Hi, people with narrow flats keep asking us for a console table for the hall: a lamp or a vase on top, and one drawer for keys, gloves and post. I expect to sell about 500 a year. It will list at around €690, so it has to leave our door for €240 or less. It should look slim, have a top of natural material, and have no knobs that catch coats.

Keep it within 1050 mm long, 400 deep and 900 high, with 500 clear underneath for baskets. The drawer has to take a C4 envelope (324 x 229 mm) flat, be 60 deep inside, open at least 200, shut quietly, and stay in when somebody yanks it with 150 N. Reckon on 25 kg anywhere on the top and 8 kg in the drawer. People rest a foot on anything low, say 200 N, and bump the top sideways with 50 N while the drawer is shut. With the drawer fully open and its 8 kg inside, the table must stand by itself. It also must not go over when a child leans on the drawer's front edge with 250 N. You may use the wall for that, if the customer can do it with the table in place. Old floors are 5 mm out. It goes by parcel, so nothing that one person lifts may weigh more than 25 kg.

We're an ordinary metal furniture shop: turning, milling, tube bending, sheet cutting and folding, sawing, all the usual welding, wet paint and powder. Joiners, moulders, a foundry, stone yards and fittings wholesalers are all within reach.

## Design

**What tips a narrow table**

The hard case is the open drawer. A table this shallow has its front feet only about 170 mm ahead of its middle, and the drawer's weight moves out past them. Weight in the fixed part is therefore useful, up to the 25 kg lifting limit.

That settles the top. A 20 mm marble slab of 903 x 343 mm weighs 0.903 × 0.343 × 0.020 × 2700 = 16.7 kg. The fixed part then weighs about 30.6 kg and rights the table with 30.6 × 9.81 × 0.1715 = 51 N m. The open 6.9 kg drawer takes back 7 N m and its 8 kg load 6, which leaves 38. An oak top of the same size weighs about 4 kg and leaves only 17 N m. A 30 mm slab would weigh 25.1 kg before packing, over the limit. The slab is honed and sealed, and travels apart from the base.

**Stroke against stability**

Full-extension runners of 300 mm would show the whole drawer, but 27 N m / 0.306 m = 88 N on its front edge would then tip the table. Three-quarter extension gives 225 mm, and tipping takes 38 / 0.231 = 165 N. A 250 mm runner of that type opens only about 187 mm, so 300 is the shortest that serves. It fits a table 355 mm deep, so I leave the rest of the 400 to the hall.

A leaning child still brings 250 N. Ballast would need another 6 kg even right at the back legs, which puts the base over 25 kg. I use a bought webbing strap instead. It is screwed to the back top rail and hangs straight down the wall, so it tightens as the back feet lift: (250 × 0.231 − 38) / 0.349 = about 57 N, on a strap rated 900 N. A 150 N yank at the open front's top edge, 781 mm up, asks more of it: (150 × 0.781 − 38) / 0.349 = about 227 N. Its lower eyelet hangs 34 mm below the back panel, where a driver reaches it from the front under the drawer.

**A slim frame with only a floor rail across the opening**

Baskets rule out a shelf, and diagonals would spoil the slim look, so the corners must be stiff. Bolted corners would save carton space, but there is little room for a joint that resists bending in a slim bar. I weld the base.

Legs and floor rails are solid 12 mm square S235. A foot on a long floor rail gives at most 200 × 891 / 4 = 45 N m, or 155 MPa in solid bar (Z = 288 mm³). Tube of 12 x 12 x 1.5 would see 226 MPa, close to its yield of 235, and its wall is too thin to tap for a levelling foot. Each butt end has a 2 mm bevel. Fused 3 mm deep and ground flush, the joint keeps Z = (12⁴ − 6⁴) / 72 = 270 mm³. A 50 N bump at one end of the top, taken by that end's two legs alone, puts at most 25 N × 778 mm = 19.5 N m into a leg's top joint, or 72 MPa.

**Holding a stone without screws**

The top rails are 30 x 20 x 4 angle, mitred, with the ledge inward. Three 20 x 4 flat bars lie across the ledges and carry six silicone pads. The slab's lower 9 mm sit inside the rails with 2 mm of room all round, so it cannot slide off, and 11 mm of its edge shows. It lifts out by a push from below with the drawer removed.

If 25 kg stands at the long edge and one rail takes all of it plus half the slab, that is 330 N. At mid-length, 330 × 903 / 4 = 74.5 N m gives 190 MPa (Z = 392 mm³). This ignores the welded ends and the slab's own stiffness.

**A wide drawer that runs straight**

Undermount soft-close runners with their release latches are bought. They stay out of sight and leave the drawer's sides plain. Each is screwed to a 30 x 5 flat bar between the legs, since a 1.2 mm end panel would give an M4 screw less than two turns of thread.

The drawer is 865 mm wide, and a longer table would let it skew more for the same play. A hook rail behind the tray has a close hole for the left runner's hook and a wide one for the right, so one side alone sets the drawer sideways. Hook and latch play then let the front skew by (0.35 + 0.2) / 293 × 887 = 1.7 mm from end to end. Slots in the runners and latches take up the scatter of a welded frame.

The runners' slotted screws hold by friction alone. A child's 250 N at one end of the open front, with the 8 kg inside, puts 332 N on the near track and turns it with 123 N m. Its front screw would have to hold 123 / 0.256 + 332 / 3 = about 590 N, and grips with about 470. So once the gaps are set, two 4 mm spring pins, 224 mm apart, fix each track to its bar. The front pin takes 123 / 0.224 + 332 / 2 = about 715 N, or 120 MPa on the track's 1.5 mm steel.

There is no knob. The 2 mm front hangs 21 mm below the drawer's sides, and the fingers hook behind it. The sides hang 18 mm below the floor and hide the 16 mm moving rails.

**Folding instead of pressing**

Suppose a die for a pressed drawer costs €20,000. Over a year's 500 tables that is €40 each, a sixth of the budget. So the tray is one laser-cut blank of 1.2 mm DC01 with eight bends, and its flat sides and front are spot welded on. The three apron panels and the hook rail are laser cut and folded from the same sheet. This asks for open corners, one bend radius and laps wide enough for the electrodes. Bars and angles are sawn from stock and MIG welded in a jig. The slab is bought cut to size.

**Order of building**

1. Weld two end frames, each from two legs, a short floor rail, an end panel, a runner bar and a short top rail.
2. Join them with the long rails and the back panel, then weld in the stone bearers.
3. Dress the welds, tap the legs, and powder coat.
4. Fit feet, strap and runners.
5. Press the latch studs into the tray, and spot weld hook rail, sides and front to it. Coat it and hang the latches loosely.
6. Push the drawer in until both latches click, set the gaps and tighten. Take it off again, drill through each track into its bar, drive in the pins, and put the drawer back. Stick the pads onto the stone bearers.
7. The customer levels the base, fixes the strap and lays the stone on its pads.

**Check against the brief**

- Size: met. 915 long, 355 deep (360.3 over the strap's screw, so the table stands 5 mm off the wall), 815 high, or 823 with the feet wound out.
- Clear underneath: met, 648 mm, and 603 above the rail at the hanging strap.
- Drawer inside: met. About 858 x 297 mm and 66 deep.
- Opening: met, 225 mm. About 75 mm of the drawer stays under the top.
- Quiet closing, and a 150 N yank: to be tested on the bought runners and latches. Under that yank the table itself stays up only with its strap fixed.
- 25 kg on top: met, 190 MPa at most against 235. The slab, if only its outer pads bear, sees about 63 N m / 22,900 mm³ = 3 MPa, and marble takes 7 or more.
- 8 kg in the drawer: to be tested. The runners are ordered to carry it with a leaning child on top, but the flat 1.2 mm floor springs under a load on one spot; I estimate 120 MPa under 100 N.
- Foot on a rail: met, 155 MPa. It is no step: an adult's 800 N will bend a long rail once the feet are wound out.
- 50 N bump, drawer shut: met. Tipping takes about 75 N.
- Standing alone, drawer open with 8 kg: met, 38 N m in hand, or 26 with all 8 kg against the front.
- Leaning child: to be tested. The strap has ample strength, and the pins keep the tracks from slipping. The child and the 8 kg make 33.5 kg, too much for the common runners of 25 kg a pair. So I order the runners on condition that their maker allows 250 N at either end of the open front edge with the 8 kg inside. That word is still to be had, and such a pair may cost more.
- Uneven floor: met, 8 mm of adjustment with 12 mm of thread still engaged.
- Lifting: met before packing. Base about 21 kg, stone 16.7 kg. The base's packing may weigh 4 kg at most, and is still to be chosen and weighed.
- No knobs, natural top: met. Acids will still mark sealed marble.
- €240: not costed. Stock bar, folded sheet, bought runners and the absence of dies serve it. Before release, the prices of stone, runners and fittings and the hours of welding, grinding and coating must be added up.

I accept three more trade-offs. Fine seams show round the panels, and folded laps show in the drawer's corners. The leg threads are tapped in metal that the welding has heated. The hook, stud and pin positions must be checked against the runner set that is bought.

design.py (build123d, millimetres) builds the pieces and their assembly, and ends with product, the parts list, where each made piece names the folder of its shop programs. Its other words: bodies: what moves as one, the first standing still; joins: how the copies of a body hold; joints: a tree, each at 0 in the pose drawn; stops: copies that meet at the end of a range; order: each copy with the way it comes from, and how far; show: about six seconds of the product at work; comes_out: pulls right out; carries: the load of its use; yearly: how many are made in a year; spec: the ratings, loads, sizes and flows of such a product.

FILE: design.py
"""Console table: a welded steel frame, a marble top and one drawer on undermount runners."""
from build123d import *


# Frame. The drawer opens toward +x; the left end is at -y.
LENGTH, DEPTH, HEIGHT = 915, 355, 815
BAR, BAR_R = 12, 1                      # square bar of the legs and floor rails
BEVEL = 2                               # weld bevel on that bar; the weld that fills it flush is not drawn
RAIL_H, FRAME_TOP = 20, 804
LEDGE, RAIL_T = 30, 4                   # top rails: EN 10056 angle 30 x 20 x 4, its ledge under the stone
BEARER_W, BEARER_H, BEARER_PITCH = 20, 4, 400
CARRIER_H, CARRIER_T = 30, 5
FOOT_D, FOOT_H = 10, 6
FLUTES, FLUTE_D = 16, 0.8               # the foot's finger grip
STUD_D, STUD_PITCH, STUD_L = 6, 1, 20   # M6
TAP_DEPTH, DRILL_DEPTH = 22, 26

# M4 fasteners and the anti-tip strap
SCREW_D, SCREW_PITCH, SCREW_L, SCREW_HOLE, CLINCH_L, WASHER_T = 4, 0.7, 8, 4.5, 15, 1.6
PIN_D, PIN_BORE, PIN_L, PIN_PITCH = 4, 2.4, 8, 224      # spring pins that fix the runners' tracks
STRAP_L, STRAP_W, STRAP_T, STRAP_Y, EYELET = 180, 20, 1.5, 100, 5.5

# Stone
STONE_INSET, STONE_EASE = 6, 1
STONE_T = 20                            # its lower 9 lie inside the top rails
PAD_D, PAD_H, PAD_PITCH = 16, 3, 260

# Sheet work
SHEET, BEND_R = 1.2, 1
APRON_H, SEAM = 118, 0.1
END_FLANGE, BACK_FLANGE = 6, 10

# Drawer
FRONT_H, FRONT_T, FRONT_GAP, SIDE_T, CORNER_R = 115, 2, 2, 2, 1
DRAWER_W, WALL_H, SKIRT, LIP, TAB = 865, 68, 18, 21, 25
DRAWER_D, TRAY_FLANGE, RELIEF = 300, 16, 1
PULLED_OUT = 164
HOOK_RAIL_L, HOOK_RAIL_D, HOOK_LEG, HOOK_LAP, HOOK_RAIL_Z = 850, 12, 21, 18, 3
HOOK_HOLES, HOOK_HOLE_H = (6.2, 11), 8  # left: the usual 6 mm hook hole and its coat; right: wide, for the frame's scatter

# Undermount runner, 300 long, three-quarter extension: slots for 6.3 system screws on the 32 mm system,
# its rail 21 from the mounting face, a hook 11 above the rail and a catch window behind the rail's tip
RUNNER_L, TRACK_L, TRAVEL, RUNNER_SETBACK = 300, 312, 225, 18
RUNNER_T, RUNNER_H, RUNNER_DROP, RUNNER_PLAY = 1.5, 46, 28, 0.1
SLIDE_W, SLIDE_H, SLIDE_OFF, SLIDE_SLOT = 24, 16, 21, 14
TRACK_WEB, TRACK_SETBACK, STOP_L = 4, 20, 8
MOUNT_PITCH, MOUNT_Z, MOUNT_SLOT_W, MOUNT_SLOT_H = 128, 10, 6.5, 8.5
HOOK_W, HOOK_T, HOOK_Z, HOOK_D, HOOK_L, HOOK_POINT = 10, 2, 11, 5.5, 10, 2
WINDOW_X, WINDOW_L, WINDOW_H = 7, 12, 10

# The release latch that is sold with that runner
LATCH_L, LATCH_W, LATCH_H, LATCH_PLAY, NOSE, RIB, LEAD_IN = 80, 38, 12, 0.2, 8, 6, 5
TONGUE_L, TONGUE_POINT, ARM_ROOT, ARM_L, ARM_T, RING_D = 6, 2, 64, 61, 5, 26
BARB_L, BARB_H, BARB_T, BARB_LAND = 11, 3, 8, 2
PLATE_W, PLATE_T, LATCH_SLOT, LATCH_HOLES = 30, 5, 8.5, [(-12, 48), (-60, 48)]

INNER_L, INNER_D = LENGTH - 2 * BAR, DEPTH - 2 * BAR
LEG_X, LEG_Y = (DEPTH - BAR) / 2, (LENGTH - BAR) / 2
STONE_L, STONE_W = LENGTH - 2 * STONE_INSET, DEPTH - 2 * STONE_INSET
RAIL_Z = FRAME_TOP - RAIL_H
STRAP_Z = RAIL_T + (BEARER_H + PAD_H) / 2           # on the rail, midway between its ledge and the stone
APRON_Z = RAIL_Z - APRON_H
BEND_OUT = BEND_R + SHEET
PANEL_H, END_PANEL_L, BACK_PANEL_L = APRON_H - SEAM, INNER_D - 2 * SEAM, INNER_L - 2 * SEAM
FRONT_L, TRAY_W = INNER_L - 2 * FRONT_GAP, DRAWER_W - 2 * SIDE_T
FLOOR_Z = APRON_Z + LIP + SKIRT         # underside of the drawer's floor
FRONT_X = DEPTH / 2 - FRONT_T + PULLED_OUT
TRAY_X = FRONT_X - DRAWER_D / 2
RUNNER_X, RUNNER_Y = DEPTH / 2 - RUNNER_SETBACK, INNER_L / 2
TIP_X, SLIDE_Y = RUNNER_X + PULLED_OUT, SLIDE_OFF + SLIDE_W / 2
HOOK_Y, LATCH_Y = RUNNER_Y - SLIDE_Y, RUNNER_Y - SLIDE_OFF - SLIDE_W
SIDES = (-1, 1)
CORNERS = [(sx * LEG_X, sy * LEG_Y) for sy in SIDES for sx in SIDES]
BEARER_YS = (-BEARER_PITCH, 0, BEARER_PITCH)
MOUNT_XS = (-MOUNT_PITCH, 0, MOUNT_PITCH)
PIN_XS = (-PIN_PITCH / 2, PIN_PITCH / 2)
STUD_HOLES = [(TIP_X - TRAY_X + x, s * (LATCH_Y - y)) for s in SIDES for x, y in LATCH_HOLES]

ON_BASE = (Align.CENTER, Align.MIN)
HANGING = (Align.CENTER, Align.MAX)
STANDING = (Align.CENTER, Align.CENTER, Align.MIN)
SUNK = (Align.CENTER, Align.CENTER, Align.MAX)


def bar(width, height, length):
    """A sawn length of bar, along z from 0."""
    with BuildPart() as piece:
        with BuildSketch():
            RectangleRounded(width, height, BAR_R)
        extrude(amount=length)
    return piece.part


def bevelled_bar(length, ends):
    """Square bar, bevelled for a butt weld at its lower (0) and upper (1) end."""
    with BuildPart() as piece:
        Box(BAR, BAR, length, align=STANDING)
        chamfer([edge for end in ends for edge in piece.faces().filter_by(Axis.Z).sort_by(Axis.Z)[end].edges()], BEVEL)
        add(bar(BAR, BAR, length), mode=Mode.INTERSECT)
    return piece.part


def top_rail(length):
    """Angle, mitred at both ends: its heel along x, its ledge toward +y."""
    with BuildPart() as piece:
        with BuildSketch():
            Trapezoid(length, LEDGE, 45, align=ON_BASE)
        extrude(amount=RAIL_H)
        with Locations((0, RAIL_T, RAIL_T)):
            Box(length, LEDGE, RAIL_H, align=(Align.CENTER, Align.MIN, Align.MIN), mode=Mode.SUBTRACT)
    return piece.part


def channel(width, depth):
    """Section of a folded U, by its outside sizes, open toward +y."""
    with BuildSketch() as section:
        RectangleRounded(width, 2 * depth, BEND_OUT, align=ON_BASE)
        offset(amount=-SHEET, mode=Mode.SUBTRACT)
        Rectangle(width, depth, align=ON_BASE, mode=Mode.INTERSECT)
    return section.sketch


def panel(length, flange):
    """An apron panel: its show face on z = 0, a flange on each edge, open corners."""
    with BuildPart() as piece:
        with BuildSketch(Plane.YZ):
            add(channel(PANEL_H, flange))
        extrude(amount=length / 2 - BEND_OUT, both=True)
        with BuildSketch(Plane.XZ):
            add(channel(length, flange))
        extrude(amount=PANEL_H / 2 - BEND_OUT, both=True)
    return piece.part


def make_leg():
    with BuildPart() as leg:
        add(bevelled_bar(RAIL_Z - FOOT_H, [1]))
        with Locations(Rot(180, 0, 0)):     # M6 for the foot
            Hole((STUD_D - STUD_PITCH) / 2, DRILL_DEPTH)
            Hole(STUD_D / 2, TAP_DEPTH)
    return leg.part


def make_short_floor_rail():
    return bevelled_bar(INNER_D, [0, 1])


def make_long_floor_rail():
    return bevelled_bar(INNER_L, [0, 1])


def make_short_top_rail():
    return top_rail(DEPTH)


def make_front_top_rail():
    return top_rail(LENGTH)


def make_back_top_rail():
    with BuildPart() as rail:
        add(top_rail(LENGTH))
        with Locations(Pos(-STRAP_Y, 0, STRAP_Z) * Rot(90, 0, 0)):  # M4 for the wall strap
            Hole(SCREW_D / 2)
    return rail.part


def make_stone_bearer():    # lies on the long rails' ledges
    return bar(BEARER_H, BEARER_W, INNER_D)


def make_end_panel():
    return panel(END_PANEL_L, END_FLANGE)


def make_back_panel():
    return panel(BACK_PANEL_L, BACK_FLANGE)


def make_runner_carrier():  # flat bar from leg to leg, clear of the end panel, tapped M4
    with BuildPart() as carrier:
        add(bar(CARRIER_H, CARRIER_T, INNER_D))
        with Locations(*[Pos(0, 0, INNER_D / 2 + x) * Rot(90, 0, 0) for x in MOUNT_XS]):
            Hole(SCREW_D / 2)
        with Locations(*[Pos(0, 0, INNER_D / 2 + x) * Rot(90, 0, 0) for x in PIN_XS]):  # drilled through the track, on assembly
            Hole(PIN_D / 2)
    return carrier.part


def make_drawer_tray():
    with BuildPart() as tray:
        # Floor, front wall and back wall
        with BuildSketch(Plane.XZ):
            add(channel(DRAWER_D, WALL_H))
        extrude(amount=TRAY_W / 2 - BEND_OUT - RELIEF, both=True)
        # Flanges turned down from the floor, for the sides
        with BuildSketch(Plane.YZ):
            with Locations((0, SHEET)):
                add(channel(TRAY_W, TRAY_FLANGE), rotation=180)
        extrude(amount=DRAWER_D / 2 - BEND_OUT, both=True)
        # Corner tabs, lapped inside the sides
        with BuildSketch(Plane.XY.offset(BEND_OUT)):
            with PolarLocations(DRAWER_D / 2, 2):
                add(channel(TRAY_W, TAB), rotation=90)
        extrude(amount=WALL_H - BEND_OUT)
        with Locations(*STUD_HOLES):        # for the latches' clinch studs, whose flush heads the coat covers
            Hole(SCREW_D / 2)
    return tray.part


def make_drawer_side():
    """Hangs below the floor as a skirt, which hides the runner."""
    with BuildPart() as side:
        with BuildSketch():
            RectangleRounded(DRAWER_D, WALL_H + SKIRT, CORNER_R)
        extrude(amount=SIDE_T)
    return side.part


def make_drawer_front():
    """Its lower edge is the finger lip."""
    with BuildPart() as front:
        with BuildSketch():
            RectangleRounded(FRONT_L, FRONT_H, CORNER_R)
        extrude(amount=FRONT_T)
    return front.part


def make_hook_rail():
    """A Z section behind the tray, whose lower leg takes the runners' hooks"""
    with BuildPart() as rail:
        with BuildSketch(Plane.YZ):
            with BuildLine():
                FilletPolyline((0, 0), (HOOK_LEG, 0), (HOOK_LEG, HOOK_RAIL_D - SHEET), (HOOK_LEG + HOOK_LAP, HOOK_RAIL_D - SHEET),
                               radius=(BEND_OUT, BEND_R))
                offset(amount=SHEET, side=Side.LEFT)
            make_face()
        extrude(amount=HOOK_RAIL_L / 2, both=True)
        with BuildSketch():
            add(hook_holes())
        extrude(amount=SHEET, mode=Mode.SUBTRACT)
    return rail.part


def hook_holes():
    """The left hook alone sets the drawer's back sideways."""
    with BuildSketch() as holes:
        for side, width in zip(SIDES, HOOK_HOLES):
            with Locations((side * HOOK_Y, HOOK_Z - HOOK_RAIL_Z)):
                RectangleRounded(width, HOOK_HOLE_H, 2 * CORNER_R)
    return holes.sketch


def make_marble_top():
    with BuildPart() as top:
        Box(STONE_W, STONE_L, STONE_T, align=SUNK)
        chamfer(top.edges(), STONE_EASE)
    return top.part


def make_left_track():
    """The runner's fixed part, from the shut rail's tip and the mounting face; z = 0 is under the drawer's floor"""
    core = RUNNER_T + RUNNER_PLAY
    with BuildPart() as track:
        with BuildSketch(Plane.YZ.offset(-TRACK_SETBACK)):
            with Locations((0, -RUNNER_DROP)):
                Rectangle(RUNNER_T, RUNNER_H, align=Align.MIN)
                Rectangle(SLIDE_Y + SLIDE_W / 2, RUNNER_T, align=Align.MIN)
            with Locations((SLIDE_Y, -core)):
                Rectangle(TRACK_WEB, RUNNER_DROP - core, align=HANGING)
                Rectangle(SLIDE_W - 2 * core, SLIDE_H - 2 * core, align=HANGING)    # the rollers' room
        extrude(amount=TRACK_SETBACK - TRACK_L)
        with Locations((-(RUNNER_L + TRACK_L) / 2, SLIDE_Y, -RUNNER_DROP)):         # rear stop, with the closer
            Box(TRACK_L - RUNNER_L, SLIDE_W, RUNNER_DROP, align=STANDING)
        with Locations((TRAVEL - RUNNER_L + 1.5 * STOP_L, SLIDE_Y, -RUNNER_DROP)):  # front stop
            Box(STOP_L, SLIDE_SLOT - 2, RUNNER_DROP - core, align=STANDING)
        with BuildSketch(Plane.XZ):         # the slots set the drawer's height, tilt and depth
            with Locations(*[(x - RUNNER_X, MOUNT_Z) for x in MOUNT_XS]):
                SlotOverall(MOUNT_SLOT_H, MOUNT_SLOT_W, rotation=90)
            with Locations(*[(x - RUNNER_X, MOUNT_Z) for x in PIN_XS]):     # drilled on assembly
                Circle(PIN_D / 2)
        extrude(amount=-RUNNER_T, mode=Mode.SUBTRACT)
    return track.part


def make_left_slide():
    """The runner's moving rail, with its hook and the latch's window"""
    with BuildPart() as slide:
        with BuildSketch(Plane.YZ):
            with Locations((SLIDE_Y, 0)):
                Rectangle(SLIDE_W, SLIDE_H, align=HANGING)
            offset(amount=-RUNNER_T, mode=Mode.SUBTRACT)
        extrude(amount=-RUNNER_L)
        # Open underneath; the narrow end of the opening meets the front stop
        with BuildSketch(Plane.XY.offset(-SLIDE_H)):
            with Locations((0, SLIDE_Y)):
                Rectangle(RUNNER_L - STOP_L, SLIDE_SLOT, align=(Align.MAX, Align.CENTER))
                Rectangle(RUNNER_L, TRACK_WEB + 1, align=(Align.MAX, Align.CENTER))
        extrude(amount=RUNNER_T, mode=Mode.SUBTRACT)
        with BuildSketch(Plane.YZ.offset(-RUNNER_L)):
            with Locations((SLIDE_Y, 0)):
                Rectangle(HOOK_W, HOOK_Z + HOOK_W / 2, align=ON_BASE)
        extrude(amount=HOOK_T)
        with BuildSketch(Plane.YZ.offset(HOOK_T - RUNNER_L)):
            with Locations((SLIDE_Y, HOOK_Z)):
                Circle(HOOK_D / 2)
        extrude(amount=HOOK_L)
        chamfer(slide.edges().filter_by(GeomType.CIRCLE).sort_by(Axis.X)[-1], HOOK_POINT)
        with Locations((-WINDOW_X - WINDOW_L / 2, SLIDE_OFF + SLIDE_W, -SLIDE_H / 2)):
            Box(WINDOW_L, 2 * RUNNER_T, WINDOW_H, mode=Mode.SUBTRACT)
    return slide.part


def make_right_track():
    return mirror(make_left_track(), Plane.XZ)


def make_right_slide():
    return mirror(make_left_slide(), Plane.XZ)


def make_left_release_latch():
    """Grips the rail's tip; drawn from that tip's inner top corner. Its arm is a pawl that is rooted behind the barb,
    so a pull on the drawer presses the barb into its window"""
    middle, tongue = Plane.XY.offset(-SLIDE_H / 2), SLIDE_W - 2 * (RUNNER_T + LATCH_PLAY)
    catch, rib = -WINDOW_X - LATCH_PLAY, LATCH_W - RIB
    with BuildPart() as latch:
        with BuildSketch(middle) as plan:
            # The tongue goes into the rail's mouth, and keeps the barb's depth whatever the drawer's play
            with Locations((0, -SLIDE_W / 2)):
                Rectangle(TONGUE_L, tongue, align=(Align.MAX, Align.CENTER))
            chamfer(plan.vertices().group_by(Axis.X)[0], TONGUE_POINT)
            # Nose, rib and the arm's root, which leads the rail in
            Polygon((NOSE, -SLIDE_W), (NOSE, LATCH_W), (-LATCH_L, LATCH_W), (-LATCH_L, LEAD_IN), (-ARM_ROOT, LATCH_PLAY),
                    (-ARM_ROOT, rib), (0, rib), (0, -SLIDE_W), align=None)
            # Arm and finger ring
            with Locations((-ARM_ROOT, LATCH_PLAY)):
                Rectangle(ARM_L, ARM_T, align=Align.MIN)
            with Locations((ARM_L - ARM_ROOT - RING_D / 2, LATCH_PLAY + RING_D / 2 + 1)):
                Circle(RING_D / 2)
                Circle(RING_D / 2 - ARM_T, mode=Mode.SUBTRACT)
        extrude(amount=LATCH_H / 2, both=True)
        with BuildSketch(middle):
            Polygon((catch, LATCH_PLAY), (catch - BARB_L, LATCH_PLAY), (catch - BARB_LAND, -BARB_H), (catch, -BARB_H), align=None)
        extrude(amount=BARB_T / 2, both=True)
        # Mounting plate; its slots let it follow the rail sideways
        with BuildSketch():
            with Locations((-LATCH_L, rib)):
                Rectangle(LATCH_L + NOSE, PLATE_W, align=Align.MIN)
            with Locations(*LATCH_HOLES):
                SlotOverall(LATCH_SLOT, SCREW_HOLE, rotation=90, mode=Mode.SUBTRACT)
        extrude(amount=-PLATE_T)
    return latch.part


def make_right_release_latch():
    return mirror(make_left_release_latch(), Plane.XZ)


def make_levelling_foot():
    with BuildPart() as foot:
        Cylinder(FOOT_D / 2, FOOT_H, align=SUNK)
        fillet(foot.edges().sort_by(Axis.Z)[0], 2)
        with PolarLocations(FOOT_D / 2, FLUTES):
            Hole(FLUTE_D / 2)
        Cylinder(STUD_D / 2, STUD_L, align=STANDING)
    return foot.part


def make_wall_strap():      # its lower eyelet hangs below the back panel, where the owner screws it to the wall
    with BuildPart() as strap:
        with BuildSketch():
            with Locations((0, STRAP_W / 2)):
                Rectangle(STRAP_W, STRAP_L, align=HANGING)
            with Locations((0, 0), (0, STRAP_W - STRAP_L)):
                Circle(EYELET / 2, mode=Mode.SUBTRACT)
        extrude(amount=STRAP_T)
    return strap.part


def make_stone_pad():
    with BuildPart() as pad:
        Cone(6.7, PAD_D / 2, PAD_H, align=SUNK)
    return pad.part


def make_clinch_stud():     # M4
    with BuildPart() as stud:
        Cylinder(SCREW_D / 2, CLINCH_L, align=STANDING)
    return stud.part


def make_lock_nut():        # ISO 10511 M4
    with BuildPart() as nut:
        with BuildSketch():
            RegularPolygon(7 / 2, 6, major_radius=False)
        extrude(amount=3.2)
        Cylinder(6.6 / 2, 5, align=STANDING)
        Hole(SCREW_D / 2)
    return nut.part


def make_washer():          # DIN 7349 M4, thick enough to bridge a slot
    with BuildPart() as washer:
        Cylinder(12 / 2, WASHER_T, align=STANDING)
        Hole(4.3 / 2)
    return washer.part


def make_screw():           # ISO 7380 M4 button head
    with BuildPart() as screw:
        Cylinder(7.6 / 2, 2.2, align=STANDING)
        fillet(screw.edges().sort_by(Axis.Z)[-1], 1.9)
        Cylinder(SCREW_D / 2, SCREW_L, align=SUNK)
        with BuildSketch(Plane.XY.offset(2.2)):
            RegularPolygon(2.5 / 2, 6, major_radius=False)
        extrude(amount=-1.3, mode=Mode.SUBTRACT)
    return screw.part


def make_runner_pin():      # ISO 8752 spring pin, its slit not drawn
    with BuildPart() as pin:
        Cylinder(PIN_D / 2, PIN_L, align=SUNK)
        Hole(PIN_BORE / 2)
    return pin.part


if __name__ == "__main__":
    along_x, along_y, over = Rot(0, 90, 0), Rot(-90, 0, 0), Rot(180, 0, 0)
    facing_x, on_washer = Rot(0, 90, 90), Pos(0, 0, WASHER_T)
    floor_rail_z, panel_z, ledge_z = FOOT_H + BAR / 2, APRON_Z + PANEL_H / 2, RAIL_Z + RAIL_T
    runner_seats = [Pos(x, s * (RUNNER_Y - RUNNER_T), FLOOR_Z + MOUNT_Z) * Rot(90 * s, 0, 0) for s in SIDES for x in MOUNT_XS]
    pin_seats = [Pos(x, s * (RUNNER_Y - RUNNER_T), FLOOR_Z + MOUNT_Z) * Rot(90 * s, 0, 0) for s in SIDES for x in PIN_XS]
    latch_seats = [Pos(TRAY_X + x, y, FLOOR_Z - PLATE_T) * over for x, y in STUD_HOLES]
    strap = Pos(-DEPTH / 2, STRAP_Y, RAIL_Z + STRAP_Z) * Rot(0, -90, -90)
    strap_seat = strap * Pos(0, 0, STRAP_T)

    assembly = Compound(children=[
        *[Pos(x, y, FOOT_H) * make_leg() for x, y in CORNERS],  # Leg
        *[Pos(-INNER_D / 2, s * LEG_Y, floor_rail_z) * along_x * make_short_floor_rail() for s in SIDES],  # Short floor rail
        *[Pos(s * LEG_X, -INNER_L / 2, floor_rail_z) * along_y * make_long_floor_rail() for s in SIDES],  # Long floor rail
        *[Rot(0, 0, turn) * Pos(0, -LENGTH / 2, RAIL_Z) * make_short_top_rail() for turn in (0, 180)],  # Short top rail
        Rot(0, 0, 90) * Pos(0, -DEPTH / 2, RAIL_Z) * make_front_top_rail(),  # Front top rail-1
        Rot(0, 0, -90) * Pos(0, -DEPTH / 2, RAIL_Z) * make_back_top_rail(),  # Back top rail-1
        *[Pos(-INNER_D / 2, y, ledge_z + BEARER_H / 2) * along_x * make_stone_bearer() for y in BEARER_YS],  # Stone bearer
        *[Pos(0, s * LENGTH / 2, panel_z) * Rot(90 * s, 0, 0) * make_end_panel() for s in SIDES],  # End panel
        Pos(-DEPTH / 2, 0, panel_z) * facing_x * make_back_panel(),  # Back panel-1
        *[Pos(-INNER_D / 2, s * (RUNNER_Y + CARRIER_T / 2), FLOOR_Z + MOUNT_Z) * along_x * make_runner_carrier() for s in SIDES],  # Runner carrier
        *[Pos(x, y, FOOT_H) * make_levelling_foot() for x, y in CORNERS],  # Levelling foot
        *[Pos(s * PAD_PITCH / 2, y, ledge_z + BEARER_H) * over * make_stone_pad() for y in BEARER_YS for s in SIDES],  # Stone pad
        Pos(0, 0, HEIGHT) * make_marble_top(),  # Marble top-1
        Pos(RUNNER_X, -RUNNER_Y, FLOOR_Z) * make_left_track(),  # Left track-1
        Pos(RUNNER_X, RUNNER_Y, FLOOR_Z) * make_right_track(),  # Right track-1
        Pos(TIP_X, -RUNNER_Y, FLOOR_Z) * make_left_slide(),  # Left slide-1
        Pos(TIP_X, RUNNER_Y, FLOOR_Z) * make_right_slide(),  # Right slide-1
        Pos(TRAY_X, 0, FLOOR_Z) * make_drawer_tray(),  # Drawer tray-1
        *[Pos(TRAY_X, s * TRAY_W / 2, FLOOR_Z + (WALL_H - SKIRT) / 2) * Rot(-90 * s, 0, 0) * make_drawer_side() for s in SIDES],  # Drawer side
        Pos(FRONT_X, 0, APRON_Z + FRONT_H / 2) * facing_x * make_drawer_front(),  # Drawer front-1
        Pos(FRONT_X - DRAWER_D - HOOK_RAIL_D, 0, FLOOR_Z + HOOK_RAIL_Z) * facing_x * make_hook_rail(),  # Hook rail-1
        Pos(TIP_X, -LATCH_Y, FLOOR_Z) * make_left_release_latch(),  # Left release latch-1
        Pos(TIP_X, LATCH_Y, FLOOR_Z) * make_right_release_latch(),  # Right release latch-1
        strap * make_wall_strap(),  # Wall strap-1
        *[Pos(TRAY_X + x, y, FLOOR_Z + SHEET) * over * make_clinch_stud() for x, y in STUD_HOLES],  # Clinch stud
        *[seat * make_washer() for seat in (*runner_seats, *latch_seats, strap_seat)],  # Washer
        *[seat * on_washer * make_screw() for seat in runner_seats],  # Runner screw, thread lock
        *[seat * on_washer * make_runner_pin() for seat in pin_seats],  # Runner pin
        *[seat * on_washer * make_lock_nut() for seat in latch_seats],  # Lock nut
        strap_seat * on_washer * make_screw(),  # Strap screw, thread lock-1
    ])


def copies(name, *numbers):
    return [f"{name}-{n}" for n in numbers]


def put(names, way, travel):
    return {"put": names, "from": way, "travel": travel}


def end_frame(n):
    """Steps that weld up one end of the base. The jig closes the second leg on the panel; the rails' welds take the scatter."""
    return {"group": f"end {n}", "steps": [
        {"put": [f"Leg-{2 * n - 1}"]},
        put([f"Short floor rail-{n}", f"End panel-{n}", f"Runner carrier-{n}"], FRONT, 30),
        put([f"Leg-{2 * n}"], FRONT, 30),
        put([f"Short top rail-{n}"], UP, 30)]}


UP, DOWN, FRONT, BACK, LEFT, RIGHT = [0, 0, 1], [0, 0, -1], [1, 0, 0], [-1, 0, 0], [0, -1, 0], [0, 1, 0]
PAINT = "#33383c paint"
S235 = ("Leg", "Short floor rail", "Long floor rail", "Short top rail", "Front top rail", "Back top rail", "Stone bearer", "Runner carrier")
DC01 = ("End panel", "Back panel", "Drawer tray", "Drawer side", "Drawer front", "Hook rail")
RUNNER = (f"soft-close undermount ball-bearing drawer runner {RUNNER_L} mm, stroke {TRAVEL} mm, "
          "maker to allow 250 N at either end of the open front edge with 8 kg inside")
RUNNER_SCREW, STRAP_SCREW = "Runner screw, thread lock", "Strap screw, thread lock"

LONG_TOP_RAILS = ["Back top rail-1", "Front top rail-1"]
LATCHES = ["Left release latch-1", "Right release latch-1"]

product = {
    "name": "Console table with marble top and drawer",
    "yearly": 500,
    "pieces": {
        **{name: {"folder": name.lower().replace(" ", "_"), "material": "mild steel S235", "finish": PAINT} for name in S235},
        **{name: {"folder": name.lower().replace(" ", "_"), "material": "steel DC01", "finish": PAINT} for name in DC01},
        "Marble top": {"bought": f"Carrara marble slab {STONE_L} x {STONE_W} x {STONE_T}, edges eased, honed and sealed",
                       "material": "marble", "finish": "white marble", "grams": 16700},
        # A track and its slide are one runner; its rollers, closing spring and damper are not drawn
        "Left track": {"bought": f"{RUNNER}, left", "material": "galvanised steel DX51D", "finish": "zinc steel", "grams": 420},
        "Left slide": {"bought": f"{RUNNER}, left", "material": "galvanised steel DX51D", "finish": "zinc steel", "grams": 180},
        "Right track": {"bought": f"{RUNNER}, right", "material": "galvanised steel DX51D", "finish": "zinc steel", "grams": 420},
        "Right slide": {"bought": f"{RUNNER}, right", "material": "galvanised steel DX51D", "finish": "zinc steel", "grams": 180},
        **{f"{hand} release latch": {"bought": f"front locking device supplied with the undermount runner, {hand.lower()}",
                                     "material": "acetal (POM)", "finish": "dark grey plastic", "grams": 30} for hand in ("Left", "Right")},
        # Only the pad is black plastic; the stud is plated steel
        "Levelling foot": {"bought": f"levelling foot M{STUD_D} x {STUD_L}, fluted nylon pad on a steel stud",
                           "finish": "black plastic", "grams": 5,
                           "threads": [{"male": True, "d": STUD_D, "pitch": STUD_PITCH, "from": [0, 0, 0], "to": [0, 0, STUD_L]}]},
        "Stone pad": {"bought": f"FOOT {PAD_D}x{PAD_H}", "material": "silicone", "finish": "clear"},
        # The kit's wall screw, washer and plug come in a bag and are not drawn
        "Wall strap": {"bought": f"furniture anti-tip kit, 900 N: webbing strap {STRAP_W} x {STRAP_L} with eyelets, wall screw 5 x 50, washer, plug 8",
                       "material": "webbing", "finish": "black fabric", "grams": 5},
        "Clinch stud": {"bought": f"STUD M{SCREW_D}x{CLINCH_L}", "finish": PAINT},
        "Lock nut": {"bought": f"ISO10511 M{SCREW_D}"},
        **{name: {"bought": f"ISO7380 M{SCREW_D}x{SCREW_L}", "finish": "zinc steel"} for name in (RUNNER_SCREW, STRAP_SCREW)},
        "Washer": {"bought": f"thick washer DIN 7349 M{SCREW_D}", "material": "mild steel S235", "finish": "zinc steel"},
        "Runner pin": {"bought": f"spring pin ISO 8752 {PIN_D} x {PIN_L}", "material": "spring steel", "finish": "zinc steel"},
    },
    "bodies": {
        "frame": ["Leg-1"],
        "drawer": ["Drawer tray-1", "Drawer front-1", "Hook rail-1", "Left slide-1", "Right slide-1", *copies("Drawer side", 1, 2),
                   *LATCHES, *copies("Clinch stud", 1, 2, 3, 4), *copies("Washer", 7, 8, 9, 10), *copies("Lock nut", 1, 2, 3, 4)],
        **{f"foot {n}": [f"Levelling foot-{n}"] for n in (1, 2, 3, 4)},
    },
    "joins": [
        # Bars: MIG welded all round, 3 deep with the bevel, and ground flush. Mitres: welded from both sides, ground outside
        *[[f"Short {rail} rail-{n}", leg, "weld"] for rail in ("floor", "top") for n in (1, 2) for leg in copies("Leg", 2 * n - 1, 2 * n)],
        *[[rail, leg, "weld"] for n in (1, 2) for rail in (f"Long floor rail-{n}", LONG_TOP_RAILS[n - 1]) for leg in copies("Leg", n, n + 2)],
        *[[other, rail, "weld"] for other in copies("Short top rail", 1, 2) + copies("Stone bearer", 1, 2, 3) for rail in LONG_TOP_RAILS],
        # Carriers: welded to the legs, flush with their inner faces; the beads stay
        *[[f"Runner carrier-{n}", leg, "weld"] for n in (1, 2) for leg in copies("Leg", 2 * n - 1, 2 * n)],
        # Panels: TIG stitches on their flanges, from inside
        *[[f"End panel-{n}", other, "weld"] for n in (1, 2) for other in (f"Short top rail-{n}", *copies("Leg", 2 * n - 1, 2 * n))],
        *[["Back panel-1", other, "weld"] for other in ("Back top rail-1", "Leg-1", "Leg-3")],
        # Runner pins: driven through the track into the carrier; they stand proud, so that pliers can draw them
        *[[f"Runner pin-{n + 1}", f"Runner carrier-{n // 2 + 1}", "press"] for n in range(4)],
        # Drawer: spot welded laps, with a flat electrode on the show faces
        *[[other, "Drawer tray-1", "weld"] for other in ("Drawer front-1", "Hook rail-1", *copies("Drawer side", 1, 2))],
        *[[stud, "Drawer tray-1", "press"] for stud in copies("Clinch stud", 1, 2, 3, 4)],
        # The tray lies on the slides, between their hooks and the latches.
        # Each barb springs into its slide's window; drawing the ring toward the drawer's middle frees it.
        [LATCHES[0], "Left slide-1", "snap"], [LATCHES[1], "Right slide-1", "snap"],
        # The pads are self-adhesive
        *[[f"Stone pad-{n + 1}", f"Stone bearer-{n // 2 + 1}", "glue"] for n in range(6)],
        *[["Marble top-1", f"Stone pad-{n + 1}", "rests"] for n in range(6)],
    ],
    "joints": [
        {"name": "drawer", "type": "slide", "on": "frame", "moves": "drawer", "at": [RUNNER_X, -HOOK_Y, FLOOR_Z - SLIDE_H / 2],
         "axis": FRONT, "range": [-PULLED_OUT, TRAVEL - PULLED_OUT]},
        # A foot is turned by hand and levels over its first 8 turns; its thread locks under load, and ends with the range.
        *[{"name": f"level {n}", "type": "screw", "on": "frame", "moves": f"foot {n}", "at": [x, y, FOOT_H], "axis": DOWN,
           "pitch": STUD_PITCH, "range": [0, 360 * STUD_L / STUD_PITCH], "comes_out": True}
          for n, (x, y) in enumerate(CORNERS, 1)],
    ],
    "stops": [
        {"joint": "drawer", "at": end, "between": [f"{side} slide-1", f"{side} track-1"]}
        for end in (-PULLED_OUT, TRAVEL - PULLED_OUT) for side in ("Left", "Right")
    ],
    "order": [
        end_frame(1),
        {"put": ["@end 1"]},
        put(copies("Long floor rail", 1, 2) + LONG_TOP_RAILS, RIGHT, 30),
        put(["Back panel-1"], RIGHT, 30),
        end_frame(2),
        put(["@end 2"], RIGHT, 50),
        put(copies("Stone bearer", 1, 2, 3), UP, 40),
        # The base is dressed, tapped for its feet and powder coated here
        put(copies("Levelling foot", 1, 2, 3, 4), DOWN, 30),
        put(["Wall strap-1"], BACK, 20),
        put(["Washer-11"], BACK, 20),
        put([f"{STRAP_SCREW}-1"], BACK, 20),
        # Each track is set in its slots until the front's gaps are even; the screws take medium thread lock and 2.5 N m
        put(["Left track-1", "Left slide-1"], RIGHT, 60),
        put(copies("Washer", 1, 2, 3), RIGHT, 20),
        put(copies(RUNNER_SCREW, 1, 2, 3), RIGHT, 20),
        put(["Right track-1", "Right slide-1"], LEFT, 60),
        put(copies("Washer", 4, 5, 6), LEFT, 20),
        put(copies(RUNNER_SCREW, 4, 5, 6), LEFT, 20),
        # The drawer goes on to set the gaps and comes off again; each track is then drilled through into its carrier and pinned
        put(copies("Runner pin", 1, 2), RIGHT, 20),
        put(copies("Runner pin", 3, 4), LEFT, 20),
        {"group": "drawer box", "steps": [
            {"put": ["Drawer tray-1"]},
            put(copies("Clinch stud", 1, 2, 3, 4), UP, 20),
            put(["Hook rail-1"], BACK, 30),
            put(["Drawer side-1"], LEFT, 30),
            put(["Drawer side-2"], RIGHT, 30),
            put(["Drawer front-1"], FRONT, 30),
            # The drawer is dressed and powder coated here. The nuts are tightened from below once it sits on its rails
            put(LATCHES, DOWN, 30),
            put(copies("Washer", 7, 8, 9, 10), DOWN, 20),
            put(copies("Lock nut", 1, 2, 3, 4), DOWN, 20)]},
        put(["@drawer box"], FRONT, 320),
        put(copies("Stone pad", 1, 2, 3, 4, 5, 6), UP, 30),
        put(["Marble top-1"], UP, 60),
    ],
    "show": [
        {"move": {"drawer": -PULLED_OUT}, "seconds": 2},
        {"move": {"drawer": TRAVEL - PULLED_OUT}, "seconds": 2.5},
        {"move": {"drawer": 0}, "seconds": 1.5},
    ],
    "carries": [{"on": ["Marble top-1"], "newtons": 300}, {"on": ["Drawer tray-1"], "newtons": 100}],
    # The drawer's 200 N is a pull against its stop
    "spec": {"size": [DEPTH + PULLED_OUT, LENGTH, HEIGHT], "loads": [{"joint": "drawer", "newtons": 200}]},
}
